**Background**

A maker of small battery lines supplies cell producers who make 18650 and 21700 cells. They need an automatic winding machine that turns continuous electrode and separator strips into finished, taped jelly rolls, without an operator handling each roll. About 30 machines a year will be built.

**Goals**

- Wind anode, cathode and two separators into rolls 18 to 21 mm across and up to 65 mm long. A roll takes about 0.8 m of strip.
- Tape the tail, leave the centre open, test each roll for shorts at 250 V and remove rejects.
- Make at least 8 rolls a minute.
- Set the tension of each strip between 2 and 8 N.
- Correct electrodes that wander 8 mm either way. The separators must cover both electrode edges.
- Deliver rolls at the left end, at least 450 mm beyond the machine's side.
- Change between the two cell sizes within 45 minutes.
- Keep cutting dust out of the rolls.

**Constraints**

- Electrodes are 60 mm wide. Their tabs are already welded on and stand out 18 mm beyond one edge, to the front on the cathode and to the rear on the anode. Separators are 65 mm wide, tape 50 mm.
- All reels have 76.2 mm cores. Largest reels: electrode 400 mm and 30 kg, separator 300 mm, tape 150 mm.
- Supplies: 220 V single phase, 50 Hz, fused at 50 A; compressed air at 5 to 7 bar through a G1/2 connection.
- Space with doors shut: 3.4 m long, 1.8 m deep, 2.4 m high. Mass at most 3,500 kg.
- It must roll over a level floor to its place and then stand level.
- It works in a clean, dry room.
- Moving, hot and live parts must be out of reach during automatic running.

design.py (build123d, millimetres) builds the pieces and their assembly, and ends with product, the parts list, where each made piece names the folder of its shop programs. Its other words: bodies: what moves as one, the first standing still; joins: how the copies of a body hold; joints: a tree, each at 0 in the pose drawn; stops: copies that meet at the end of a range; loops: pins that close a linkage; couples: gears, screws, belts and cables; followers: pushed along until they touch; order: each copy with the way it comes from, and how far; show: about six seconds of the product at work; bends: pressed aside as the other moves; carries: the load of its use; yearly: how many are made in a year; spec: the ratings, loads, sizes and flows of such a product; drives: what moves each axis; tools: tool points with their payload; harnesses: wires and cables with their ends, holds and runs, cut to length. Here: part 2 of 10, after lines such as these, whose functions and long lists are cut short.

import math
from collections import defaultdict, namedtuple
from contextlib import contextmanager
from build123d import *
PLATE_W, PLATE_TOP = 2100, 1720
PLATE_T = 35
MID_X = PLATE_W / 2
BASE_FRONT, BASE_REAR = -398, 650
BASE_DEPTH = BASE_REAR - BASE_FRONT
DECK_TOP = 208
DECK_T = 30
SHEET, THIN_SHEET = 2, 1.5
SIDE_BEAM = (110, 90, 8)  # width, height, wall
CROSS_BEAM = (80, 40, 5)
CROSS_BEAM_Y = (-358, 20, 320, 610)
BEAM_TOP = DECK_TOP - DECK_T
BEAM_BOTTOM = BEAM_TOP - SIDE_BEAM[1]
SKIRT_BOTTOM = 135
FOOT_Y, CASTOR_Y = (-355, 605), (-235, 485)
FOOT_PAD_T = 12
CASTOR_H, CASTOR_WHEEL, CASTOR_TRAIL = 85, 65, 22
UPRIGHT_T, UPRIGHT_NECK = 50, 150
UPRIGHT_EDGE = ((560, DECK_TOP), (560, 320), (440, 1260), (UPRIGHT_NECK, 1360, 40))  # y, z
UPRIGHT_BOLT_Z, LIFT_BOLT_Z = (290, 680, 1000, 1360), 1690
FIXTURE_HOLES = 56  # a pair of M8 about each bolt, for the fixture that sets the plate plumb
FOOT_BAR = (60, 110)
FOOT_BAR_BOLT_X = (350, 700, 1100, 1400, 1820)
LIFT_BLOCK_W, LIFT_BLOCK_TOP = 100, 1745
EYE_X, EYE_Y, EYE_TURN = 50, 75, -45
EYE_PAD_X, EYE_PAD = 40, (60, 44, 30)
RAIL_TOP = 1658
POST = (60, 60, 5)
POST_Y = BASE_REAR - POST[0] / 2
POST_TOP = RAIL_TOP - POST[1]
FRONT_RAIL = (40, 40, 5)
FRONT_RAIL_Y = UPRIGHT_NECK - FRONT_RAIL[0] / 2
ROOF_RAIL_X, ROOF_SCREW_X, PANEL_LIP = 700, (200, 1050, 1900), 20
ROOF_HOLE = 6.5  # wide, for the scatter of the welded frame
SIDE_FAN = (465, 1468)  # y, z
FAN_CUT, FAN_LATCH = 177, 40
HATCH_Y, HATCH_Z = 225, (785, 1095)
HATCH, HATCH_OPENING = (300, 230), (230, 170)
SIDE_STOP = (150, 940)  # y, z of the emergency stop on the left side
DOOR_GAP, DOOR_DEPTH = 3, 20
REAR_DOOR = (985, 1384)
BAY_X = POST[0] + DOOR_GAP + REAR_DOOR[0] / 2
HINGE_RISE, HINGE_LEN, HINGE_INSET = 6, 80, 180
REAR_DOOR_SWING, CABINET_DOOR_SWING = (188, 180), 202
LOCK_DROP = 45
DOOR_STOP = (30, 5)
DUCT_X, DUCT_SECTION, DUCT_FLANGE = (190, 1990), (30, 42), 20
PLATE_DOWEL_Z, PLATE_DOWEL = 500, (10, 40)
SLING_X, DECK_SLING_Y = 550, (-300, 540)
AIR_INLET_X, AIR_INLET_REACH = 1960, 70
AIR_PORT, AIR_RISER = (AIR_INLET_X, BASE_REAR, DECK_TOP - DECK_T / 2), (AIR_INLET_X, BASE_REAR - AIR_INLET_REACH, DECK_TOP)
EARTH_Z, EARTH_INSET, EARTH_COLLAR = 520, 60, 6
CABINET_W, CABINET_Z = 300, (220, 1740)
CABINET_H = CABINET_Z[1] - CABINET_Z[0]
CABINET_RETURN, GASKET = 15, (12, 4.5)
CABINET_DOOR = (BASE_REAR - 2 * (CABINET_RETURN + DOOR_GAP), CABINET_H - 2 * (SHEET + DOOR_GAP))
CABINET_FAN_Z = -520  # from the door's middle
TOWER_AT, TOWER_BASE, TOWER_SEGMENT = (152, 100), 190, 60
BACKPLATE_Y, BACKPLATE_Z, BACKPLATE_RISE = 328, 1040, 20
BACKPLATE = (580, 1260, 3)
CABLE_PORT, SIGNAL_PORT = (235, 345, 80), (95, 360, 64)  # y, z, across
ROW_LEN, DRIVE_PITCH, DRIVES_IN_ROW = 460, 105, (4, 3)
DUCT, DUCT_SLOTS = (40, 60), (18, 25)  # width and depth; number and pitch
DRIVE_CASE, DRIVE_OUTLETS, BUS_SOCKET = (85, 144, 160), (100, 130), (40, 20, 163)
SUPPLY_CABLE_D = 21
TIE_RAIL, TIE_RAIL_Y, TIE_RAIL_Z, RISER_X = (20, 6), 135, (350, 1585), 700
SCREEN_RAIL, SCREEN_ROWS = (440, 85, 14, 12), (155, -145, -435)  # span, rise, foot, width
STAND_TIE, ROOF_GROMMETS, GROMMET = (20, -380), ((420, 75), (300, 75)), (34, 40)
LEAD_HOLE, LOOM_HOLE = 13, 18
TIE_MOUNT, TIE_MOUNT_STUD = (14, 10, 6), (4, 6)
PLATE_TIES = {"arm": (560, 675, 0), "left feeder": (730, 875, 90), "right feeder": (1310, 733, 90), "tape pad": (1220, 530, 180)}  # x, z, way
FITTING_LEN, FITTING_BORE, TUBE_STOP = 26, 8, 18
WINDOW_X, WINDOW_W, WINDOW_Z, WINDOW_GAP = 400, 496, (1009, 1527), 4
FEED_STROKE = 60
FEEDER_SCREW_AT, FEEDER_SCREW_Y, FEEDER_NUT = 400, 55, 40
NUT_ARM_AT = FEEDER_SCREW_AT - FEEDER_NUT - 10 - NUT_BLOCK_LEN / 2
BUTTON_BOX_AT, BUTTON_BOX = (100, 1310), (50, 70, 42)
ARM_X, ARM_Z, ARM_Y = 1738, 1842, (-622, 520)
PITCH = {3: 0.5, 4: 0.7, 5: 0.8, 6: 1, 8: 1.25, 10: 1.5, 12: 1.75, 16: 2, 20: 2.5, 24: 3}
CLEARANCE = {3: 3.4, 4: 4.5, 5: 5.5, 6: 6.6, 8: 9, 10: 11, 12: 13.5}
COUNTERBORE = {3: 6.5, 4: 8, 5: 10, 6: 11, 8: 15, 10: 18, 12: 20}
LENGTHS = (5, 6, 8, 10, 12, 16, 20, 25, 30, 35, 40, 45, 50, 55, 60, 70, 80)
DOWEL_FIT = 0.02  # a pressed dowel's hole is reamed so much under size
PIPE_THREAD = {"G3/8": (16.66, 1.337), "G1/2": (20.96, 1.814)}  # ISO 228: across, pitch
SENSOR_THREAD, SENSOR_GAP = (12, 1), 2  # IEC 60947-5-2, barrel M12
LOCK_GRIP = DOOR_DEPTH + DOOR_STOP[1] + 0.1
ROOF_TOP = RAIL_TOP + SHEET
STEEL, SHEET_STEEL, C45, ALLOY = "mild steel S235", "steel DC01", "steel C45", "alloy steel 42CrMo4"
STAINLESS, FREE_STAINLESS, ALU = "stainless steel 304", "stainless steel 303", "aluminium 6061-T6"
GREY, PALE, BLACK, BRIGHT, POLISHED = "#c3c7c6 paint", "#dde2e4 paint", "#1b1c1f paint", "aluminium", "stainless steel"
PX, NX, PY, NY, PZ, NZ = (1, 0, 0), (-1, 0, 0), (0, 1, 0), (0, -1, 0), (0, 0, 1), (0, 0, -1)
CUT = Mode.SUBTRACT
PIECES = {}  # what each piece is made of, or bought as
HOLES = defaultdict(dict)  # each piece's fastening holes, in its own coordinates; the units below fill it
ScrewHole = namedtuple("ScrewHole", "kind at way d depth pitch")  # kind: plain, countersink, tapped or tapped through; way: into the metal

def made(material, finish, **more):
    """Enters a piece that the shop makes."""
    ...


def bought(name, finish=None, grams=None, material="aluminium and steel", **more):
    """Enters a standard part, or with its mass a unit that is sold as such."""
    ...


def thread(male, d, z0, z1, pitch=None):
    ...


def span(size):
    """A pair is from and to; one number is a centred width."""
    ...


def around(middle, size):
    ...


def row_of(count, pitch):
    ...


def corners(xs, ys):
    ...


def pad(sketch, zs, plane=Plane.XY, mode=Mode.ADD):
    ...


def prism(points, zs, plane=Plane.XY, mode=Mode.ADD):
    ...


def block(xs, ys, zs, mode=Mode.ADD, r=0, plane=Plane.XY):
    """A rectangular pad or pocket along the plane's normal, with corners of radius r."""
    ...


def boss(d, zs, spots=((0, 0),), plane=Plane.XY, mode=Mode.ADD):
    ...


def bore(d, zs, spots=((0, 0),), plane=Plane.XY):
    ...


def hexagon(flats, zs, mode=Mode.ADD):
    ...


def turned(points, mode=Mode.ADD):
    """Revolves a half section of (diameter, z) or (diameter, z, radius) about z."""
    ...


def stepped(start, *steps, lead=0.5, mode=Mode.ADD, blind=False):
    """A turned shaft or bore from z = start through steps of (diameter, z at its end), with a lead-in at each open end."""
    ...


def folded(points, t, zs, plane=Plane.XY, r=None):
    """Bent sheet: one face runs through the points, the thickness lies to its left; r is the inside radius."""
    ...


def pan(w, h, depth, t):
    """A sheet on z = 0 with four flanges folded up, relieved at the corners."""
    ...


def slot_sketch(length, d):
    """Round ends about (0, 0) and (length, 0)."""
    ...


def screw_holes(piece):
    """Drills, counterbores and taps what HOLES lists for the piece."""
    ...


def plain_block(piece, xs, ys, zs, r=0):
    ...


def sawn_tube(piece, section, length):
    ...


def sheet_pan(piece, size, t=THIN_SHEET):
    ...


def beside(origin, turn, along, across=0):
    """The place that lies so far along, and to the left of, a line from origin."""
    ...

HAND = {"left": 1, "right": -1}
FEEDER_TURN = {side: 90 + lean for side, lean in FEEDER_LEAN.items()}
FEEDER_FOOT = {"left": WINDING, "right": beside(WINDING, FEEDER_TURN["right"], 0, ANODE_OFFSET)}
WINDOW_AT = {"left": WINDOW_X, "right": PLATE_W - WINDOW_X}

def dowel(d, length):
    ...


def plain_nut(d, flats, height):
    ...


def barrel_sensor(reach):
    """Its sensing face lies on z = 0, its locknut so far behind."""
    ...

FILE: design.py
BARREL_THREAD = [thread(True, SENSOR_THREAD[0], -5, -58, SENSOR_THREAD[1])]


def slotted_nut(d, outside, width):
    with BuildPart() as nut:
        turned([(d, 0), (outside - 6, 0), (outside, 1.5), (outside, width), (d, width)])
        with PolarLocations(outside / 2, 4):
            Box(4, 5, 2 * width, mode=CUT)
        bore(2.5, (outside / 2 - 2, outside), [(0, width / 2)], Plane.YZ.rotated((0, 0, 45)))  # socket of the locking screw
    return nut.part


# ---------------------------------------------------------------- Fitting: places, fastenings, joints and the order of assembly

Copy = namedtuple("Copy", "piece name place body")
PLACES, BODIES = defaultdict(list), defaultdict(list, frame=[])
JOINS, JOINTS, STOPS, LOOPS, COUPLES, FOLLOWERS, BENDS, DRIVES, TOOLS, HARNESSES, ORDER, DETOUR = ([] for _ in range(12))
BENCHES = [ORDER]  # the steps of the machine, and of the groups that are being built aside
FACE = Rot(90, 0, 0)  # the main plate's face
OVER, FLIP = Rot(180, 0, 0), Rot(0, 180, 0)
TRAVEL = 150  # from where a part is offered up
MAIN_PLATE = Copy("Main plate", "Main plate-1", FACE, "frame")
SCREW_STANDARD = {"Cap": "ISO4762", "Button": "ISO7380", "Countersunk": "ISO10642", "Set": "ISO4026"}


def on(x, z, out=0, turn=0):
    return FACE * Pos(x, z, out) * Rot(0, 0, turn)


def behind(x, z, turn=0):
    """A place on the main plate's back; its x is that of on()."""
    return on(x, z, -PLATE_T, turn) * OVER


def facing(origin, normal, x_dir):
    return Plane(origin, x_dir, normal).location


def point(place, at=(0, 0, 0)):
    return [round(v, 4) + 0.0 for v in (place * Pos(*at)).position]


def direction(place, way=PZ):
    return [round(v, 6) + 0.0 for v in (place * Pos(*way)).position - place.position]


def lay(piece, place, body="frame"):
    """One more copy of a piece."""
    PLACES[piece].append(place)
    name = f"{piece}-{len(PLACES[piece])}"
    if body != "frame":
        BODIES[body].append(name)
    return Copy(piece, name, place, body)


def placed(name, body="frame"):
    piece, number = name.rsplit("-", 1)
    return Copy(piece, name, PLACES[piece][int(number) - 1], body)


def way_in(place, way, travel, then=()):
    start, further = direction(place, way), [*DETOUR, *map(list, then)]
    return {"path": [[travel * v for v in start], *further]} if further else {"from": start, "travel": travel}


def step(parts, way=PZ, travel=TRAVEL, **more):
    """A step of assembly; the way that the parts come from is in the first one's coordinates."""
    BENCHES[-1].append({"put": [part.name for part in parts], **(way_in(parts[0].place, way, travel) if way else {}), **more})


@contextmanager
def by_way_of(*moves):
    """What is fitted inside gets to its place round these further moves, counted outward."""
    DETOUR.extend(list(move) for move in moves)
    yield
    DETOUR.clear()


def join(a, b, kind):
    JOINS.append([a.name, b.name, kind])


def fit(piece, place, body="frame", way=PZ, travel=TRAVEL, **joined):
    """Lays a piece in a step of its own, and joins it: weld=[...], glue=[...], press=[...]."""
    part = lay(piece, place, body)
    step([part], way, travel)
    for kind, others in joined.items():
        for other in others:
            join(part, other, kind)
    return part


def fit_unit(place, *members, way=PZ, travel=TRAVEL, joined="press"):
    """The parts of one bought unit, each as (piece, body)."""
    parts = [lay(piece, place, body) for piece, body in members]
    step(parts, way, travel)
    for part in parts[1:]:
        if part.body == parts[0].body:
            join(part, parts[0], joined)
    return parts


@contextmanager
def aside(name, place, way=PZ, travel=TRAVEL, then=()):
    """What is fitted inside is built on the bench and then put on as one."""
    BENCHES.append([])
    yield
    steps = BENCHES.pop()
    BENCHES[-1] += [{"group": name, "steps": steps}, {"put": [f"@{name}"], **way_in(place, way, travel, then)}]


def drill(part, kind, mouth, d, depth, pitch=0):
    """Enters a hole that starts at mouth and runs down its z."""
    own = part.place.inverse() * mouth
    at, way = tuple(point(own)), tuple(direction(own, NZ))
    key = (kind, d, *(round(v, 1) for v in at + way))
    if key not in HOLES[part.piece] and pitch and "bought" in PIECES[part.piece]:
        PIECES[part.piece].setdefault("threads", []).append({"male": False, "d": d, "pitch": pitch, "from": list(at), "to": point(own, (0, 0, -depth))})
    HOLES[part.piece].setdefault(key, ScrewHole(kind, at, way, d, round(depth, 3), pitch))


def tap_for_stud(part, mouth, d, depth, kind="tapped", pitch=None):
    """The thread for a made piece that screws in."""
    drill(part, kind, mouth, d, depth, pitch or PITCH[d])
    own = part.place.inverse() * mouth
    listed, entry = PIECES[part.piece].setdefault("threads", []), {**thread(False, d, 0, 0, pitch), "from": point(own), "to": point(own, (0, 0, -depth))}
    if entry not in listed:
        listed.append(entry)


def standard_screw(kind, d, length):
    piece = f"{kind} screw M{d}x{length}"
    PIECES.setdefault(piece, {"bought": f"{SCREW_STANDARD[kind]} M{d}x{length}", "finish": "blackened steel" if (kind, d) == ("Button", 6) else "zinc steel"})
    return piece


def screws(d, seat, spots, grip, through, into, sunk=0, bite=None, wall=None, kind="Cap", travel=0):
    """Screws at spots of the face seat of the tapped part, through what lies grip thick on it.

    sunk: depth of the counterbores; bite: least length in the thread; wall: the thread goes through a wall so thick.
    """
    through = through if isinstance(through, list) else [through]
    length = min(size for size in LENGTHS if size >= grip - sunk + (bite or min(1.2 * d, wall or 2 * d)))
    piece, heads = standard_screw(kind, d, length), []
    for u, v in spots:
        top = seat * Pos(u, v, grip)
        for part in through:
            drill(part, "plain", top, CLEARANCE[d], grip)
        if sunk:
            drill(through[0], "plain", top, COUNTERBORE[d], sunk)
        if kind == "Countersunk":
            drill(through[0], "countersink", top, 2.24 * d, 0.62 * d)
        drill(into, "tapped through" if wall else "tapped", seat * Pos(u, v), d, wall or length - grip + sunk + 2 * PITCH[d], PITCH[d])
        heads.append(lay(piece, top * Pos(0, 0, -sunk), into.body))
    step(heads, travel=travel or length + sunk + 2)
    return heads


def mount(piece, place, d, spots, grip, base=MAIN_PLATE, **how):
    """Stands a piece on a base and screws it down."""
    part = fit(piece, place, base.body)
    screws(d, place, spots, grip, part, base, **how)
    return part


def pair(pitch, v=0):
    return [(u, v) for u in span(pitch)]


def upright_pair(pitch, u=0):
    return [(u, v) for v in span(pitch)]


def set_screw(d, length, tip, hub, wall):
    """A set screw whose point bears at tip, in a hub of that wall."""
    drill(hub, "tapped through", tip * Pos(0, 0, wall), d, wall + 1, PITCH[d])
    return fit(standard_screw("Set", d, length), tip * Pos(0, 0, length), hub.body, travel=wall + 6)


def fit_sensor(piece, seat, holder, wall, reach):
    """A barrel sensor goes through a tapped wall from the face seat, and looks down the seat's z."""
    drill(holder, "tapped through", seat, SENSOR_THREAD[0], wall, SENSOR_THREAD[1])
    return fit(piece, seat * Pos(0, 0, -reach) * OVER, holder.body, NZ, reach + 5)


def fit_dowel(piece, size, seat, tight, slid):
    """Half of it is pressed into the face seat; the other part slides on."""
    d, length = size
    drill(tight, "plain", seat, d - DOWEL_FIT, length / 2)
    drill(slid, "plain", seat * OVER, d + DOWEL_FIT, length / 2 + 2)
    return fit(piece, seat * Pos(0, 0, -length / 2), tight.body, travel=length, press=[tight])


def bearing(number, place, housing, shaft, way=PZ):
    """A ball bearing whose rings are fitted to a housing and a shaft; either may follow later, given as its body."""
    rings = []
    for ring, seat in (("outer", housing), ("inner", shaft)):
        PIECES.setdefault(f"Bearing {number} {ring} ring", THIN_RINGS[ring] if number == "6830" else {"bought": f"BEARING {number}"})
        rings.append(lay(f"Bearing {number} {ring} ring", place, seat if isinstance(seat, str) else seat.body))
        if not isinstance(seat, str):
            join(rings[-1], seat, "press")
    step(rings, way)
    return rings


THIN_RINGS = {ring: {"bought": "thin-section ball bearing 6830 150x190x20", "material": "bearing steel", "finish": "steel", "grams": grams}
              for ring, grams in (("outer", 740), ("inner", 410))}


def joint(name, kind, base, place, axis=PZ, limits=None, **more):
    """A joint has the name of the body that it moves."""
    JOINTS.append({"name": name, "type": kind, "on": base, "moves": name, "at": point(place), "axis": direction(place, axis),
                   **({"range": list(limits)} if limits else {}), **more})


def drive(name, case, output, rated, peak, speed, **more):
    DRIVES.append({"joint": name, "by": [case.name, output.name], "rated": rated, "peak": peak, "speed": speed, "brake": False, **more})


def stop(name, at, a, b):
    STOPS.append({"joint": name, "at": at, "between": [a.name, b.name]})


def couple(follows, driver, a, b, **more):
    COUPLES.append({"follows": follows, "drive": driver, "between": [a.name, b.name], **more})


def copies(piece, shape):
    return [place * shape for place in PLACES[piece]]


# ---------------------------------------------------------------- Welded base and main plate

def both_sides(x):
    return x, PLATE_W - x


@made(STEEL, GREY)
def make_side_beam():
    return sawn_tube("Side beam", SIDE_BEAM, BASE_DEPTH)


@made(STEEL, GREY)
def make_cross_beam():
    return sawn_tube("Cross beam", CROSS_BEAM, PLATE_W - 2 * SIDE_BEAM[0])


@made(STEEL, GREY)
def make_deck():
    with BuildPart() as deck:
        block(PLATE_W, BASE_DEPTH, (0, DECK_T))
        chamfer(deck.edges().group_by(Axis.Z)[-1], SHEET)  # room for the cladding's bends
        screw_holes("Deck")
    return deck.part


@made(STEEL, GREY, threads=[thread(False, 20, 0, FOOT_PAD_T)])
def make_foot_pad():
    with BuildPart() as plate:
        block(80, 80, (0, FOOT_PAD_T))
        bore(20, (0, FOOT_PAD_T))  # M20
    return plate.part


@bought("levelling foot M20 x 110 with locknut, base 80, 20 kN", "zinc steel", 655, "steel", threads=[thread(True, 20, 34, 130)])
def make_levelling_foot():
    with BuildPart() as foot:
        turned([(0, 0), (80, 0), (80, 8, 3), (36, 20), (20, 22), (20, 129), (18, 130), (0, 130)])
        hexagon(24, (22, 34))
        hexagon(30, (BEAM_BOTTOM - FOOT_PAD_T - 10, BEAM_BOTTOM - FOOT_PAD_T))
    return foot.part


CASTOR = "low swivel castor 65 x 58 with stem M20, 12 kN"


@bought(CASTOR, BLACK, 1000, "steel", threads=[thread(True, 20, 0, -25)])
def make_castor_fork():
    axle = (CASTOR_TRAIL, CASTOR_H - CASTOR_WHEEL / 2)
    with BuildPart() as fork:
        stepped(-25, (20, 0), (90, 5), (80, 14))
        prism([(-24, 14), (24, 14), (axle[0] + 18, axle[1] + 13, 10), (axle[0] - 10, axle[1] + 13, 10)], 70, Plane.YZ)
        block(58, 200, (18, CASTOR_H), CUT)
        boss(16, 72, [axle], Plane.YZ)
    return fork.part


@bought(CASTOR, "black plastic", 270, "cast nylon")
def make_castor_wheel():
    with BuildPart() as wheel:
        turned([(16.1, -28.8), (CASTOR_WHEEL, -28.8, 4), (CASTOR_WHEEL, 28.8, 4), (16.1, 28.8)])
    return wheel.part


@made(STEEL, GREY)
def make_upright():
    with BuildPart() as upright:
        prism([(PLATE_T, DECK_TOP), *UPRIGHT_EDGE, (UPRIGHT_NECK, POST_TOP), (PLATE_T, POST_TOP)], UPRIGHT_T)
        for z in HATCH_Z:
            block(around(HATCH_Y, HATCH_OPENING[0]), around(z, HATCH_OPENING[1]), UPRIGHT_T, CUT, r=30)
        for y, z, d in (CABLE_PORT, SIGNAL_PORT):
            bore(d, UPRIGHT_T, [(y, z)])
        screw_holes("Upright")
    return upright.part


@made(STEEL, GREY)
def make_foot_bar():
    return plain_block("Foot bar", PLATE_W - 2 * UPRIGHT_T, (0, FOOT_BAR[1]), (-FOOT_BAR[0], 0))


@made(STEEL, GREY)
def make_lifting_block():
    return plain_block("Lifting block", LIFT_BLOCK_W, (PLATE_T, UPRIGHT_NECK), (0, LIFT_BLOCK_TOP - POST_TOP))


@made(STEEL, GREY)
def make_rear_post():
    return sawn_tube("Rear post", POST, POST_TOP - DECK_TOP)


@made(STEEL, GREY)
def make_rear_rail():
    return sawn_tube("Rear rail", POST, PLATE_W)


@made(STEEL, GREY)
def make_front_rail():
    return sawn_tube("Front rail", FRONT_RAIL, PLATE_W - 2 * LIFT_BLOCK_W)


@made(STEEL, GREY)
def make_roof_rail():
    return sawn_tube("Roof rail", CROSS_BEAM, BASE_REAR - POST[0] - UPRIGHT_NECK)


@made(STEEL, GREY)
def make_eye_pad():
    return plain_block("Eye pad", *EYE_PAD[:2], (0, EYE_PAD[2]))


@made(STEEL, GREY)
def make_long_tie_rail():
    return plain_block("Long tie rail", *TIE_RAIL, (0, PLATE_W - 2 * UPRIGHT_T))


@made(STEEL, GREY)
def make_rising_tie_rail():
    return plain_block("Rising tie rail", *TIE_RAIL, (0, TIE_RAIL_Z[1] - TIE_RAIL_Z[0] - TIE_RAIL[0]))


@made(STEEL, GREY)
def make_cabinet_tie_rail():
    return plain_block("Cabinet tie rail", *TIE_RAIL, (SHEET, CABINET_H - SHEET))


def tie_saddle(plane=Plane.XY):
    """A bundle lies along its x; the tie passes under its bridge."""
    length, width, height = TIE_MOUNT
    block(length, width, (0, height), r=2, plane=plane)
    block(length - 8, width, (height - 4, height - 2), CUT, plane=plane)


@bought("cable tie mount with screw-in stud M4", "black plastic", 1.5, "nylon", threads=[thread(True, TIE_MOUNT_STUD[0], 0, -TIE_MOUNT_STUD[1])])
def make_tie_mount():
    d, length = TIE_MOUNT_STUD
    with BuildPart() as saddle:
        tie_saddle()
        stepped(-length, (d, 0), blind=True)
    return saddle.part


TIE_MOUNTS = {}  # by the moving unit whose lines they anchor


@bought("self-adhesive cable tie mount 28 x 28", "white plastic", 2, "nylon")
def make_adhesive_tie_mount():
    with BuildPart() as saddle:
        block(28, 28, (0, 1.5), r=2)
        tie_saddle()
    return saddle.part


def fit_tie_mount(unit, seat, base, wall=None):
    d, length = TIE_MOUNT_STUD
    drill(base, "tapped through" if wall else "tapped", seat, d, wall or length + 2, PITCH[d])
    TIE_MOUNTS[unit] = fit("Tie mount", seat, base.body)


@made(STEEL, GREY)
def make_door_stop():
    return plain_block("Door stop", 2 * REAR_DOOR[0], (-DOOR_STOP[1], 0), (-DOOR_STOP[0], 0))


def eye_bolt(d, shank, collar, rise, outside, inside):  # DIN 580
    with BuildPart() as eye:
        turned([(0, -shank), (d - 2, -shank), (d, 1 - shank), (d, 0), (collar, 0), (collar, 0.4 * rise), (0.6 * collar, rise), (0, rise)])
        with Locations(Pos(0, 0, outside / 2 + 1) * FACE):
            Torus((outside + inside) / 4, (outside - inside) / 4)
    return eye.part


@bought("eye bolt DIN 580 M24", "zinc steel", 809, "steel C15E", threads=[thread(True, 24, 0, -36)])
def make_front_eye_bolt():
    return eye_bolt(24, 36, 50, 18, 90, 50)


@bought("eye bolt DIN 580 M16", "zinc steel", 273, "steel C15E", threads=[thread(True, 16, 0, -27)])
def make_rear_eye_bolt():
    return eye_bolt(16, 27, 35, 12, 63, 35)


@bought("ISO2338 10x40")
def make_plate_dowel():
    return dowel(*PLATE_DOWEL)


@bought("earthing weld stud M6 x 16 with its contact washer and nut", "zinc steel", 8, "mild steel S235")
def make_earth_stud():
    with BuildPart() as stud:
        stepped(0, (14, EARTH_COLLAR), (6, EARTH_COLLAR + 13))
        hexagon(10, (EARTH_COLLAR + 4, EARTH_COLLAR + 9))
    return stud.part


FITTING_THREAD = [thread(True, PIPE_THREAD["G3/8"][0], 0, -8, PIPE_THREAD["G3/8"][1])]


def push_in_fitting(tube):
    with BuildPart() as fitting:
        stepped(-8, (PIPE_THREAD["G3/8"][0], 0), (tube + 7.8, FITTING_LEN - 3), (tube + 4, FITTING_LEN))
        hexagon(tube + 8, (0, 6))
        stepped(-8, (FITTING_BORE, FITTING_LEN - TUBE_STOP), (tube, FITTING_LEN), mode=CUT)
    return fitting.part


@bought("push-in pneumatic fitting G3/8, 12 mm tube, straight, 10 bar", "nickel", 45, "brass", threads=FITTING_THREAD)
def make_inlet_fitting():
    return push_in_fitting(12)


@bought("push-in pneumatic fitting G3/8, 14 mm tube, straight, for vacuum", "nickel", 50, "brass", threads=FITTING_THREAD)
def make_suction_fitting():
    return push_in_fitting(14)


def fit_suction_port(seat):
    """A way through the main plate, with a fitting for the blower's hose behind it."""
    back, (d, pitch) = seat * Pos(0, 0, -PLATE_T) * OVER, PIPE_THREAD["G3/8"]
    drill(MAIN_PLATE, "plain", seat, 14, PLATE_T)
    drill(MAIN_PLATE, "tapped", back, d, 11, pitch)
    fit("Suction fitting", back, travel=30)


@made(STEEL, "chrome")
def make_main_plate():
    with BuildPart() as plate:
        block((0, PLATE_W), (DECK_TOP, PLATE_TOP), (-PLATE_T, 0))
        for side, hand in HAND.items():
            block(around(WINDOW_AT[side], WINDOW_W), WINDOW_Z, (-PLATE_T, 0), CUT, r=14)
            turn = FEEDER_TURN[side]
            low_end = beside(FEEDER_FOOT[side], turn, NUT_ARM_AT - FEED_STROKE - 16, hand * FEEDER_SCREW_Y)
            pad(Pos(low_end) * Rot(0, 0, turn) * slot_sketch(FEED_STROKE + 32, 20), (-PLATE_T, 0), mode=CUT)  # its ends stop the feeder's nut arm
        screw_holes("Main plate")
    return plate.part


@made(STAINLESS, "chrome")
def make_deck_cladding():
    """Mirror-polished skin of the apron, with a skirt on three sides and ears over the beams' ends."""
    half, front, drop, ear = MID_X + SHEET, BASE_FRONT - SHEET, SKIRT_BOTTOM - DECK_TOP, BEAM_BOTTOM - DECK_TOP
    with BuildPart() as skin:
        folded([(half, drop), (half, SHEET), (-half, SHEET), (-half, drop)], SHEET, (0, -BASE_FRONT - SHEET - 0.5), Plane.XZ)
        folded([(0, SHEET), (front, SHEET), (front, ear)], SHEET, PLATE_W - 2 * SHEET - 1, Plane.YZ)
        inner = MID_X - SIDE_BEAM[0]
        prism([(-inner, ear), (20 - inner, drop), (inner - 20, drop), (inner, ear)], (-BASE_FRONT, -front), Plane.XZ, CUT)
    return skin.part


@made(STAINLESS, "chrome")
def make_front_duct():
    depth, height = DUCT_SECTION
    with BuildPart() as duct:
        folded([(0, depth), (height, depth), (height, 0), (height + DUCT_FLANGE, 0)], THIN_SHEET, DUCT_X[1] - DUCT_X[0], Plane.YZ, r=2)
        screw_holes("Front duct")
    return duct.part


Frame = namedtuple("Frame", "deck uprights posts rear_rail front_rail arm_rail door_stop cladding")


def fit_air_inlet(deck):
    """The works' air comes in at the deck's rear edge, and up into the housing."""
    port, riser = facing(AIR_PORT, PY, PX), Pos(AIR_RISER)
    for size, mouth, depth in (("G1/2", port, 16), ("G3/8", riser, 11)):
        drill(deck, "tapped", mouth, PIPE_THREAD[size][0], depth, PIPE_THREAD[size][1])
    drill(deck, "plain", port, 10, AIR_INLET_REACH + 10)
    fit("Inlet fitting", riser)


def fit_base():
    deck = fit("Deck", Pos(MID_X, BASE_FRONT + BASE_DEPTH / 2, BEAM_TOP), way=None)
    beam_z = BEAM_TOP - SIDE_BEAM[1] / 2
    beams = [fit("Side beam", facing((x, BASE_REAR, beam_z), NY, PX), way=NY, weld=[deck]) for x in both_sides(SIDE_BEAM[0] / 2)]
    for y in CROSS_BEAM_Y:
        fit("Cross beam", facing((SIDE_BEAM[0], y, BEAM_TOP - CROSS_BEAM[1] / 2), PX, PY), way=NY, weld=[deck, *beams])
    for side, x, beam in zip(HAND, both_sides(SIDE_BEAM[0] / 2), beams):
        for y in FOOT_Y:
            drill(beam, "plain", Pos(x, y, BEAM_BOTTOM) * OVER, 22, SIDE_BEAM[2])
            fit("Foot pad", Pos(x, y, BEAM_BOTTOM) * OVER, weld=[beam])
            fit("Levelling foot", Pos(x, y, 0), way=NZ)
        for end, y in zip(("front", "rear"), CASTOR_Y):
            seat, wheel = Pos(x, y, BEAM_BOTTOM) * OVER, f"{side} {end} castor"
            axle = seat * facing((0, CASTOR_TRAIL, CASTOR_H - CASTOR_WHEEL / 2), PX, PY)
            drill(beam, "tapped through", seat, 20, SIDE_BEAM[2], PITCH[20])
            step([lay("Castor fork", seat), lay("Castor wheel", axle, wheel)])
            joint(wheel, "hinge", "frame", axle)
    uprights = [fit("Upright", facing((x, 0, 0), PX, PY), way=PY, weld=[deck]) for x in both_sides(UPRIGHT_T / 2)]
    bar = fit("Foot bar", on(MID_X, DECK_TOP, -PLATE_T), weld=[deck, *uprights])
    runners = [fit("Long tie rail", facing((UPRIGHT_T, TIE_RAIL_Y, z), PX, NZ), way=PY, weld=uprights) for z in TIE_RAIL_Z]
    for x in both_sides(RISER_X):
        fit("Rising tie rail", Pos(x, TIE_RAIL_Y, TIE_RAIL_Z[0] + TIE_RAIL[0] / 2), way=PY, weld=runners)
    blocks = [fit("Lifting block", Pos(x, 0, POST_TOP), weld=[upright]) for x, upright in zip(both_sides(LIFT_BLOCK_W / 2), uprights)]
    posts = [fit("Rear post", Pos(x, POST_Y, DECK_TOP), weld=[deck]) for x in both_sides(POST[0] / 2)]
    rear_rail = fit("Rear rail", facing((0, POST_Y, RAIL_TOP - POST[1] / 2), PX, PY), way=PY, weld=posts)
    front_rail = fit("Front rail", facing((LIFT_BLOCK_W, FRONT_RAIL_Y, RAIL_TOP - FRONT_RAIL[1] / 2), PX, PY), way=PY, weld=blocks)
    rails = [fit("Roof rail", facing((x, BASE_REAR - POST[0], RAIL_TOP - CROSS_BEAM[1] / 2), NY, PX), way=PY, weld=[rear_rail, front])
             for x, front in ((ARM_X, front_rail), (ROOF_RAIL_X, front_rail), *zip(both_sides(CROSS_BEAM[0] / 2), blocks))]
    door_stop = fit("Door stop", Pos(MID_X, BASE_REAR - DOOR_DEPTH, POST_TOP), way=PY, weld=[rear_rail])
    for x, pad_x, lifting_block in zip(both_sides(EYE_X), both_sides(EYE_PAD_X), blocks):
        seat = Pos(x, EYE_Y, LIFT_BLOCK_TOP)
        drill(lifting_block, "tapped", seat, 24, 42, PITCH[24])
        fit("Front eye bolt", seat * Rot(0, 0, EYE_TURN))
        eye_pad, seat = fit("Eye pad", Pos(pad_x, POST_Y, RAIL_TOP), weld=[rear_rail]), Pos(pad_x, POST_Y, RAIL_TOP + EYE_PAD[2])
        drill(eye_pad, "tapped through", seat, 16, EYE_PAD[2], PITCH[16])
        fit("Rear eye bolt", seat * Rot(0, 0, 90))
    for post, hand in zip(posts, HAND.values()):
        fit("Earth stud", post.place * facing((hand * POST[0] / 2, -12, EARTH_Z - DECK_TOP), (hand, 0, 0), PY), weld=[post])
    fit("Earth stud", facing((PLATE_W - UPRIGHT_T, CABLE_PORT[0] + 2 * EARTH_INSET, CABLE_PORT[1]), NX, PY), weld=uprights[1:])
    for x in both_sides(SLING_X):  # for eye bolts while the heavy pieces are handled
        for y in DECK_SLING_Y:
            drill(deck, "tapped through", Pos(x, y, DECK_TOP), 16, DECK_T, PITCH[16])
        drill(bar, "tapped", Pos(x, PLATE_T + FOOT_BAR[0] / 2, DECK_TOP + FOOT_BAR[1]), 12, 24, PITCH[12])
        drill(MAIN_PLATE, "tapped", Pos(x, PLATE_T / 2, PLATE_TOP), 16, 32, PITCH[16])
    fit_air_inlet(deck)
    for x, upright in zip(both_sides(UPRIGHT_T / 2), uprights):
        fit_dowel("Plate dowel", PLATE_DOWEL, on(x, PLATE_DOWEL_Z, -PLATE_T), upright, MAIN_PLATE)
    fit("Main plate", FACE)
    bolts = [(bar, [(x, UPRIGHT_BOLT_Z[0]) for x in FOOT_BAR_BOLT_X])]
    bolts += [(upright, [(x, z) for z in UPRIGHT_BOLT_Z]) for x, upright in zip(both_sides(UPRIGHT_T / 2), uprights)]
    for part, spots in bolts:
        for x, z in spots:
            for dx, dz in pair(FIXTURE_HOLES) if part is bar else upright_pair(FIXTURE_HOLES):
                drill(MAIN_PLATE, "tapped", on(x + dx, z + dz), 8, 16, PITCH[8])
    bolts += [(part, [(x + dx, LIFT_BOLT_Z) for dx in span(LIFT_BLOCK_W / 2)]) for x, part in zip(both_sides(LIFT_BLOCK_W / 2), blocks)]
    for part, spots in bolts:
        screws(12, on(0, 0, -PLATE_T), spots, PLATE_T, MAIN_PLATE, part, sunk=13)
    for unit, at in PLATE_TIES.items():
        fit_tie_mount(unit, behind(*at), MAIN_PLATE)
    cladding = fit("Deck cladding", Pos(MID_X, 0, DECK_TOP), glue=[deck])
    seat = on(0, DECK_TOP + SHEET)
    spots = [(x, DUCT_SECTION[1] + DUCT_FLANGE - 8) for x in (DUCT_X[0] + 300, DUCT_X[1] - 300)]
    screws(4, seat, spots, THIN_SHEET, fit("Front duct", seat * Pos(sum(DUCT_X) / 2, 0)), MAIN_PLATE, kind="Button")
    return Frame(deck, uprights, posts, rear_rail, front_rail, rails[0], door_stop, cladding)


# ---------------------------------------------------------------- Rear housing, doors and panel devices

@made(SHEET_STEEL, GREY)
def make_side_panel():
    with BuildPart() as panel:
        folded([(0, 0), (0, BASE_REAR), (PANEL_LIP, BASE_REAR)], SHEET, (SKIRT_BOTTOM, LIFT_BLOCK_TOP))
        block(100, (UPRIGHT_NECK, BASE_REAR + SHEET), (RAIL_TOP + SHEET, LIFT_BLOCK_TOP), CUT)
        block(100, (0, PLATE_T), (PLATE_TOP, LIFT_BLOCK_TOP), CUT)
        for zs in ((SKIRT_BOTTOM, DECK_TOP + 2), (POST_TOP - 2, LIFT_BLOCK_TOP)):
            block(100, (BASE_REAR - 2 * SHEET, BASE_REAR + SHEET), zs, CUT)  # the lip wraps the post only
        for z in HATCH_Z:
            block(around(HATCH_Y, HATCH_OPENING[0]), around(z, HATCH_OPENING[1]), (-SHEET, 0), CUT, 30, Plane.YZ)
        block(around(SIDE_FAN[0], FAN_CUT), around(SIDE_FAN[1], FAN_CUT), (-SHEET, 0), CUT, plane=Plane.YZ)
        screw_holes("Side panel")
    return panel.part


@made(SHEET_STEEL, GREY)
def make_side_hatch():
    return plain_block("Side hatch", *HATCH, (0, THIN_SHEET), r=6)


@bought("open rubber grommet, bore 34, for a hole of 40 in 2 mm sheet", "black rubber", 5, "rubber")
def make_roof_grommet():
    inside, neck = GROMMET
    with BuildPart() as grommet:
        turned([(inside, -SHEET - 3), (neck - 1, -SHEET - 3), (neck + 2, -SHEET - 1), (neck + 2, -SHEET), (neck, -SHEET), (neck, 0),
                (neck + 6, 0), (neck + 6, 2.5, 2), (inside, 2.5)])
    return grommet.part


@made(SHEET_STEEL, GREY)
def make_roof():
    with BuildPart() as roof:
        folded([(PLATE_T + 1, 0), (BASE_REAR, 0), (BASE_REAR, -PANEL_LIP)], SHEET, (0, PLATE_W), Plane.YZ)
        for x in both_sides(0):
            block(around(x, 2 * LIFT_BLOCK_W + 4), (0, UPRIGHT_NECK + 2), (0, SHEET), CUT)
            block(around(x, 2 * EYE_PAD_X + EYE_PAD[0] + 8), (POST_Y - 36, BASE_REAR + SHEET), (-PANEL_LIP, SHEET), CUT)
        screw_holes("Roof")
    return roof.part


def filter_grille():
    block(204, 204, (0, 6), r=5)
    block(FAN_CUT - 1, FAN_CUT - 1, (-35, 0))
    for side in (-1, 1):  # spring latches behind the panel
        wall = side * (FAN_CUT - 1) / 2
        prism([(wall, -SHEET), (wall + side * 1.1, -SHEET), (wall + side * 1.1, -SHEET - 1), (wall, -SHEET - 6)], FAN_LATCH, Plane.XZ)
        block((wall - side * 4, wall - side * 1.5), FAN_LATCH, (-28, -1), CUT)
        block((wall - side * 4, wall), FAN_LATCH, (-1, 0), CUT)
        for y in span(FAN_LATCH + 1):
            block((wall - side * 4, wall), around(y, 1), (-28, 0), CUT)
    for y in row_of(11, 15):
        block(164, around(y, 8), (2, 6), CUT)  # louvres


@bought("clip-in outlet filter 204 x 204", "#bfc5cc plastic", 400, "ABS")
def make_outlet_filter():
    with BuildPart() as outlet:
        filter_grille()
    return outlet.part


@bought("clip-in filter fan 204 x 204, 230 V 19 W, 105 m3/h", "#bfc5cc plastic", 1300, "ABS")
def make_filter_fan():
    with BuildPart() as fan:
        filter_grille()
        block(120, 120, (-105, -35), r=8)
        bore(112, (-105, -60))
    return fan.part


def hinge_leaf(rise, length, width, fixed, piece):
    """Half of a three-knuckle hinge, its pin along y at z = rise."""
    side, middle = (-1, length / 2 + 0.2) if fixed else (1, length / 2)
    knuckles = [(middle / 2, length / 2), (-length / 2, -middle / 2)] if fixed else [span(middle)]
    with BuildPart() as leaf:
        block((side * (rise + 0.3), side * width), length, (0, rise / 2))
        for ys in knuckles:
            block((0, side * width), ys, (0, rise / 2))
            boss(2 * rise - 0.2, ys, [(0, rise)], Plane.XZ)
        boss(rise if fixed else rise + 0.1, length, [(0, rise)], Plane.XZ, Mode.ADD if fixed else CUT)
        screw_holes(piece)
    return leaf.part


DOOR_HINGE, CAM_LOCK = "weld-on door hinge 28 x 80", "quarter-turn cam lock M22 with detent spring"


@bought(DOOR_HINGE, GREY, 60, "steel")
def make_door_hinge_fixed_leaf():
    return hinge_leaf(HINGE_RISE, HINGE_LEN, 14, True, "Door hinge fixed leaf")


@bought(DOOR_HINGE, GREY, 40, "steel")
def make_door_hinge_moving_leaf():
    return hinge_leaf(HINGE_RISE, HINGE_LEN, 14, False, "Door hinge moving leaf")


PANEL_HOLE, PANEL_THREAD = 22.3, [thread(True, 22, 0, -14, 1)]  # IEC 60947-5-1, 22 mm devices

@bought(CAM_LOCK, "chrome", 40, "zinc alloy", threads=PANEL_THREAD)
def make_lock_housing():
    with BuildPart() as housing:
        turned([(12.1, -18), (22, -18), (22, 0), (28, 0), (26, 5), (16.1, 5), (16.1, -4), (12.1, -4)])
    return housing.part


@bought(CAM_LOCK, "chrome", 25, "zinc alloy")
def make_lock_insert():
    with BuildPart() as insert:
        stepped(-LOCK_GRIP, (14, -18.1), (12, -3.9), (16, 4))
        block(8, 8, (-LOCK_GRIP - 2.5, -LOCK_GRIP), r=1)  # square drive
        block(2.5, 12, (1, 4), CUT)
        screw_holes("Lock insert")
    return insert.part


@made(STAINLESS, POLISHED)
def make_lock_tongue():
    with BuildPart() as tongue:
        block(18, (-9, 28), (0, 3), r=5)
        block(8.2, 8.2, (0, 3), CUT)
    return tongue.part


@bought("locking ring M22 x 1", "black plastic", 3, "nylon", threads=[thread(False, 22, 0, 6, 1)])
def make_locking_ring():
    return slotted_nut(22, 29, 6)


PUSH_BUTTON = "22 mm control device with contact block, 24 V"


@bought(PUSH_BUTTON, "black plastic", 30, "nylon", threads=PANEL_THREAD)
def make_button_housing():
    with BuildPart() as housing:
        turned([(0, -14), (22, -14), (22, 0), (29, 0), (29, 7), (27, 9), (23, 9), (23, 4), (0, 4)])
        block(15, 15, (-34, -14), r=2)  # contact block
    return housing.part


def button_cap():
    with BuildPart() as cap:
        turned([(0, 4), (23, 4), (23, 13, 2), (0, 13)])
    return cap.part


@bought(PUSH_BUTTON, "#1fa65a plastic", 3, "polycarbonate")
def make_green_button():
    return button_cap()


@bought(PUSH_BUTTON, "#c8201e plastic", 3, "polycarbonate")
def make_red_button():
    return button_cap()


@bought(PUSH_BUTTON, "black plastic", 6, "nylon")
def make_selector_knob():
    with BuildPart() as knob:
        boss(23, (4, 12))
        block(7, 21, (12, 24), r=2)
    return knob.part


@bought(PUSH_BUTTON, "#d8241f plastic", 14, "nylon")
def make_emergency_stop_mushroom():
    with BuildPart() as knob:
        turned([(0, 4), (23, 4), (23, 18), (40, 20), (40, 30, 5), (0, 33)])
    return knob.part


def fit_panel_device(seat, panel, wall, *members):
    """A 22 mm device goes in from the front, its ring on from behind."""
    drill(panel, "plain", seat, PANEL_HOLE, wall)
    parts = fit_unit(seat, *[(piece, panel.body) for piece in members])
    fit("Locking ring", seat * Pos(0, 0, -wall) * OVER, panel.body)
    return parts


def earthed_door(piece, place, name, size, hinged, tie=None):
    """A door with the stud for its earth strap; tie: the place of a mount for a cable."""
    with aside(f"{name} leaf", place, NZ):
        door = fit(piece, place, name)
        fit("Earth stud", place * Pos(hinged * (EARTH_INSET - size[0] / 2), EARTH_Z + 2 * EARTH_INSET - place.position.Z, SHEET), name, weld=[door])
        if tie:
            TIE_MOUNTS[name] = fit("Adhesive tie mount", tie, name, glue=[door])
    return door


def hang_door(door, size, hinged, jamb, swing, lock_place, reach=()):
    """Hinges and lock. hinged: -1 or 1, the side as seen from outside; reach: the way to the lock's back."""
    name, lock, middle = door.body, f"{door.body} lock", door.place * FLIP
    for y in span(size[1] - 2 * HINGE_INSET):
        seat = middle * Pos(hinged * (size[0] + DOOR_GAP) / 2, y) * Rot(0, 0, 90 + 90 * hinged)
        for leaf, part in zip(fit_unit(seat, ("Door hinge fixed leaf", "frame"), ("Door hinge moving leaf", name)), (jamb, door)):
            join(leaf, part, "weld")
    joint(name, "hinge", "frame", seat * Pos(0, 0, HINGE_RISE), NY, (0, swing), after={lock: 90})
    seat = middle * lock_place
    drill(door, "plain", seat, PANEL_HOLE, SHEET)
    housing, insert = fit_unit(seat, ("Lock housing", name), ("Lock insert", lock))
    with by_way_of(*reach):
        fit("Locking ring", seat * Pos(0, 0, -SHEET) * OVER, name, travel=30)
        tongue = fit("Lock tongue", seat * Pos(0, 0, -LOCK_GRIP) * FLIP, lock, travel=10)
        screws(6, tongue.place * Pos(0, 0, 2.5), [(0, 0)], 0.5, [], insert, bite=10, kind="Button")
    joint(lock, "hinge", name, seat, holds_by=[housing.name, insert.name])


@made(SHEET_STEEL, GREY)
def make_rear_door():
    return sheet_pan("Rear door", (*REAR_DOOR, DOOR_DEPTH), SHEET)


DOOR_SWITCH_REACH = DOOR_STOP[1] + DOOR_DEPTH - SHEET - SENSOR_GAP


@bought("fail-safe inductive door switch M12 with locknut, two channels, 24 V 1 W", "nickel", 36, "brass", threads=BARREL_THREAD)
def make_door_switch():
    return barrel_sensor(DOOR_SWITCH_REACH)


def fit_housing(frame):
    side = facing((0, 0, 0), NX, NY)  # its x runs against the machine's y
    panel = fit("Side panel", Pos(), way=NX)
    for part, y in ((frame.uprights[0], PLATE_T + 20), (frame.posts[0], POST_Y)):
        screws(5, side, [(-y, z) for z in (DECK_TOP + 50, (DECK_TOP + POST_TOP) / 2 + 40, POST_TOP - 50)], SHEET, panel, part,
               wall=POST[2] if y == POST_Y else None, kind="Button")
    for z in HATCH_Z:
        seat = side * Pos(-HATCH_Y, z)
        hatch = fit("Side hatch", seat * Pos(0, 0, SHEET))
        screws(4, seat, corners(HATCH[0] - 24, HATCH[1] - 24), SHEET + THIN_SHEET, [hatch, panel], frame.uprights[0], kind="Button")
    seat = side * Pos(-SIDE_STOP[0], SIDE_STOP[1], SHEET)
    with aside("left emergency stop", seat):
        box = fit("Button box", seat)
        fit_panel_device(seat * Pos(0, 0, BUTTON_BOX[2]), box, SHEET, "Button housing", "Emergency stop mushroom")
    screws(4, seat * Pos(0, 0, -SHEET), pair(BUTTON_BOX[1] + 16), 2 * SHEET, [box, panel], frame.uprights[0], kind="Button")
    for part in (panel, frame.uprights[0]):  # the cable's way in
        drill(part, "plain", seat, LOOM_HOLE, SHEET + UPRIGHT_T)
    fit("Filter fan", side * Pos(-SIDE_FAN[0], SIDE_FAN[1], SHEET), snap=[panel])
    with by_way_of((0, 0, -TRAVEL), (0, 2 * TRAVEL, 0)):
        for x in both_sides(BAY_X):
            seat = frame.door_stop.place * Pos(x + 80 - MID_X, -DOOR_STOP[1], -17) * FACE
            fit_sensor("Door switch", seat, frame.door_stop, DOOR_STOP[1], DOOR_SWITCH_REACH)
    for (name, hand), x, post, swing in zip(HAND.items(), both_sides(BAY_X), frame.posts, REAR_DOOR_SWING):
        door = earthed_door("Rear door", facing((x, BASE_REAR, (DECK_TOP + POST_TOP) / 2), NY, PX), f"{name} rear door", REAR_DOOR, hand)
        hang_door(door, REAR_DOOR, hand, post, swing, Pos(0, REAR_DOOR[1] / 2 - LOCK_DROP), [(0, -TRAVEL, 0), (0, 0, TRAVEL)])
    top = Pos(0, 0, RAIL_TOP)
    roof = fit("Roof", top)
    for at in ROOF_GROMMETS:
        drill(roof, "plain", fit("Roof grommet", Pos(*at, ROOF_TOP), snap=[roof]).place, GROMMET[1], SHEET)
    for rail, y in ((frame.front_rail, FRONT_RAIL_Y), (frame.rear_rail, POST_Y)):
        for screw in screws(5, top, [(x, y) for x in ROOF_SCREW_X], SHEET, [], rail, wall=POST[2], kind="Button"):
            drill(roof, "plain", screw.place, ROOF_HOLE, SHEET)
    return roof


# ---------------------------------------------------------------- Control cabinet

@made(SHEET_STEEL, GREY)
def make_cabinet_shell():
    with BuildPart() as shell:
        folded([(CABINET_W, BASE_REAR - CABINET_RETURN), (CABINET_W, BASE_REAR), (0, BASE_REAR), (0, 0), (CABINET_W, 0), (CABINET_W, CABINET_RETURN)],
               SHEET, (SHEET, CABINET_H - SHEET))
        for y, z, d in (CABLE_PORT, SIGNAL_PORT):
            bore(d, (0, SHEET), [(y, z - CABINET_Z[0])], Plane.YZ)
        screw_holes("Cabinet shell")
    return shell.part


@made(SHEET_STEEL, GREY)
def make_cabinet_floor():
    return plain_block("Cabinet floor", (0, CABINET_W), (0, BASE_REAR), (0, SHEET), r=2 * SHEET)


@made(SHEET_STEEL, GREY)
def make_cabinet_top():
    return plain_block("Cabinet top", (0, CABINET_W), (0, BASE_REAR), (0, SHEET), r=2 * SHEET)


@made(SHEET_STEEL, GREY)
def make_cabinet_strike():
    """A frame all round the opening: it carries the gasket, and the lock's tongue goes behind it."""
    zs = (-DOOR_STOP[1], SHEET - DOOR_STOP[1])
    with BuildPart() as strike:
        block(BASE_REAR - 2 * SHEET, CABINET_H - 2 * SHEET, zs)
        block(*(size - 2 * GASKET[0] for size in CABINET_DOOR), zs, CUT, r=6)
    return strike.part


@bought("self-adhesive door gasket 12 x 4.5, closed-cell EPDM foam", "black rubber", 30, "EPDM foam")
def make_cabinet_gasket():
    (w, t), floor = GASKET, SHEET - DOOR_STOP[1]
    with BuildPart() as gasket:
        block(*(size + 2 * DOOR_GAP - 1 for size in CABINET_DOOR), (floor, floor + t))
        block(*(size + 2 * DOOR_GAP - 1 - 2 * w for size in CABINET_DOOR), (floor, floor + t), CUT)
    return gasket.part


@made(SHEET_STEEL, GREY)
def make_cabinet_door():
    with BuildPart() as door:
        pan(*CABINET_DOOR, DOOR_DEPTH, SHEET)
        for z in (CABINET_FAN_Z, -CABINET_FAN_Z):
            block(FAN_CUT, around(z, FAN_CUT), (0, SHEET), CUT)
        screw_holes("Cabinet door")
    return door.part


@made("galvanised steel DX51D", "zinc steel")
def make_backplate():
    (w, h, t), foot = BACKPLATE, -BACKPLATE_RISE
    with BuildPart() as plate:
        folded([(-w / 2, foot), (28 - w / 2, foot), (28 - w / 2, -t), (w / 2 - 28, -t), (w / 2 - 28, foot), (w / 2, foot)], t, h, Plane.XZ)
        screw_holes("Backplate")
    return plate.part


@made("galvanised steel DX51D", "zinc steel")
def make_screen_rail():  # spot welded to the backplate
    return hat_bracket("Screen rail", *SCREEN_RAIL)


@bought("DIN rail TS35 x 7.5, 460 long", "zinc steel", 150, "steel")
def make_din_rail():  # EN 60715
    with BuildPart() as rail:
        folded([(-17.5, 6.5), (-13.5, 6.5), (-13.5, 0), (13.5, 0), (13.5, 6.5), (17.5, 6.5)], 1, ROW_LEN, Plane.YZ, r=0.5)
        screw_holes("Din rail")
    return rail.part


@bought("slotted wiring duct 40 x 60, 460 long", "#8d9296 plastic", 190, "PVC")
def make_wiring_duct():
    with BuildPart() as duct:
        block(ROW_LEN, DUCT[0], (0, DUCT[1]))
        block(ROW_LEN, DUCT[0] - 4, (2, DUCT[1]), CUT)
        with Locations(*[(x, 0, DUCT[1]) for x in row_of(*DUCT_SLOTS)]):
            Box(17, DUCT[0], 2 * (DUCT[1] - 10), mode=CUT)
        screw_holes("Wiring duct")
    return duct.part


RAIL_UNITS = {"Main breaker": (54, 85, 76), "Circuit breaker": (36, 85, 76), "Auxiliary breaker": (36, 85, 76), "Contactor": (45, 85, 92), "Power supply": (85, 125, 128),
              "Safety relay": (22.5, 99, 114), "Controller": (130, 100, 75), "Input output module": (70, 100, 75), "Terminal strip": (400, 56, 47),
              "Branch fuse block": (30, 99, 114), "Blower overload breaker": (45, 90, 76)}


def rail_unit(piece):
    """A device that snaps onto the 35 mm rail, with a terminal step above and below."""
    w, h, depth = RAIL_UNITS[piece]
    with BuildPart() as unit:
        block(w, h, (3, depth - 14))
        block(w, h - 30, (3, depth))
        block(w, 34, (3, 7.5), CUT)
        block(w, 35.1, (6.45, 7.5), CUT)
    return unit.part


@bought("residual-current circuit breaker 2-pole C40, 230 V", "white plastic", 360, "nylon")
def make_main_breaker():
    return rail_unit("Main breaker")


@bought("circuit breaker 2-pole C16, 230 V", "white plastic", 240, "nylon")
def make_circuit_breaker():
    return rail_unit("Circuit breaker")


@bought("circuit breaker 2-pole C10, 230 V", "white plastic", 240, "nylon")
def make_auxiliary_breaker():
    return rail_unit("Auxiliary breaker")


@bought("contactor 50 A AC-1, coil 24 V", "dark grey plastic", 520, "nylon")
def make_contactor():
    return rail_unit("Contactor")


@bought("power supply 230 V to 24 V 480 W, its outputs fused at 10 A", BRIGHT, 1039)
def make_power_supply():
    return rail_unit("Power supply")


@bought("fuse block 24 V, seven branches of 3 A", "#9a9ea0 plastic", 90, "nylon")
def make_branch_fuse_block():
    return rail_unit("Branch fuse block")


@bought("overload circuit breaker 230 V, 4 to 6.3 A, set to 5 A", "white plastic", 290, "nylon")
def make_blower_overload_breaker():
    return rail_unit("Blower overload breaker")


@bought("safety relay 24 V for four two-channel inputs", "#e3c11c plastic", 200, "nylon")
def make_safety_relay():
    return rail_unit("Safety relay")


@bought("PLC and motion controller for 16 axes, 24 V 20 W", "dark grey plastic", 520, "ABS")
def make_controller():
    return rail_unit("Controller")


@bought("PLC module, 16 digital, analogue or IO-Link channels, 24 V 4 W", "dark grey plastic", 310, "ABS")
def make_input_output_module():
    return rail_unit("Input output module")


@bought("terminal blocks, row of 60 for 4 mm2 and 2 earth blocks for 16 mm2", "#9a9ea0 plastic", 640, "nylon")
def make_terminal_strip():
    return rail_unit("Terminal strip")


@bought("two-axis servo drive 230 V, to 2 x 750 W, with safe torque off", "dark grey plastic", 2300, "ABS and aluminium")
def make_servo_drive():
    w, h, depth = DRIVE_CASE
    with BuildPart() as unit:
        block(w, h + 24, (0, 5))
        block(w, h, (5, depth))
        block(50, (42, 60), (depth - 1, depth), CUT)  # display
        for x, z in zip(span(BUS_SOCKET[0]), DRIVE_OUTLETS):
            block(around(x, 18), around(BUS_SOCKET[1], 16), (depth, BUS_SOCKET[2]))
            block(26, (-h / 2 - 4, 0), around(z, 14))
        screw_holes("Servo drive")
    return unit.part


@bought("main switch, lockable isolator 2-pole 63 A", "#c8201e plastic", 210, "nylon", threads=PANEL_THREAD)
def make_main_switch():
    with BuildPart() as switch:
        block(64, 64, (0, 6), r=5)
        stepped(-14, (22, 3), (52, 16))
        block(12, 56, (16, 34), r=4)
        block(15, 15, (-60, -13), r=2)  # the contact block clips on here
    return switch.part


SUPPLY_GLAND = "supply cable gland M32 x 1.5 with sealing insert, for 3 x 16 mm2"


@bought(SUPPLY_GLAND, "light grey plastic", 32, "nylon", threads=[thread(True, 32, 0, -10, 1.5)])
def make_supply_gland():  # EN 62444
    with BuildPart() as gland:
        turned([(0, -10), (32, -10), (32, 0), (36, 0), (36, 1), (31, 1), (31, 14), (35, 14), (35, 35, 6), (0, 35)])
        hexagon(36, (1, 8.4))
        hexagon(36, (14, 27))
        stepped(-10, (26, 20), (SUPPLY_CABLE_D, 35), mode=CUT)
    return gland.part


@bought("gland locknut M32 x 1.5", "light grey plastic", 5.5, "nylon", threads=[thread(False, 32, 0, 7, 1.5)])
def make_gland_locknut():
    return plain_nut(32, 41, 7)


TOWER = "signal tower 50, red, amber and green, 24 V 5 W"


@bought(TOWER, "white plastic", 260, "ABS and aluminium")
def make_tower_base():
    with BuildPart() as base:
        turned([(0, 0), (70, 0), (70, 4), (36, 4), (30, 22), (22, 22), (22, 60), (50, 72, 4), (50, TOWER_BASE), (0, TOWER_BASE)])
        bore(44, (TOWER_BASE - 6, TOWER_BASE))
        screw_holes("Tower base")
    return base.part


def tower_lens(last=False):
    with BuildPart() as lens:
        turned([(0, -6), (44, -6), (44, 0), (48, 0), (48, 3), (50, 3), (50, TOWER_SEGMENT, 8 if last else 1), (0, TOWER_SEGMENT)])
        if not last:
            bore(44, (TOWER_SEGMENT - 6, TOWER_SEGMENT))
    return lens.part


@bought(TOWER, "#d7f5e4 plastic", 60, "polycarbonate")
def make_green_tower_lens():
    return tower_lens()


@bought(TOWER, "#e39a1b plastic", 60, "polycarbonate")
def make_amber_tower_lens():
    return tower_lens()


@bought(TOWER, "#b81b1f plastic", 60, "polycarbonate")
def make_red_tower_lens():
    return tower_lens(last=True)
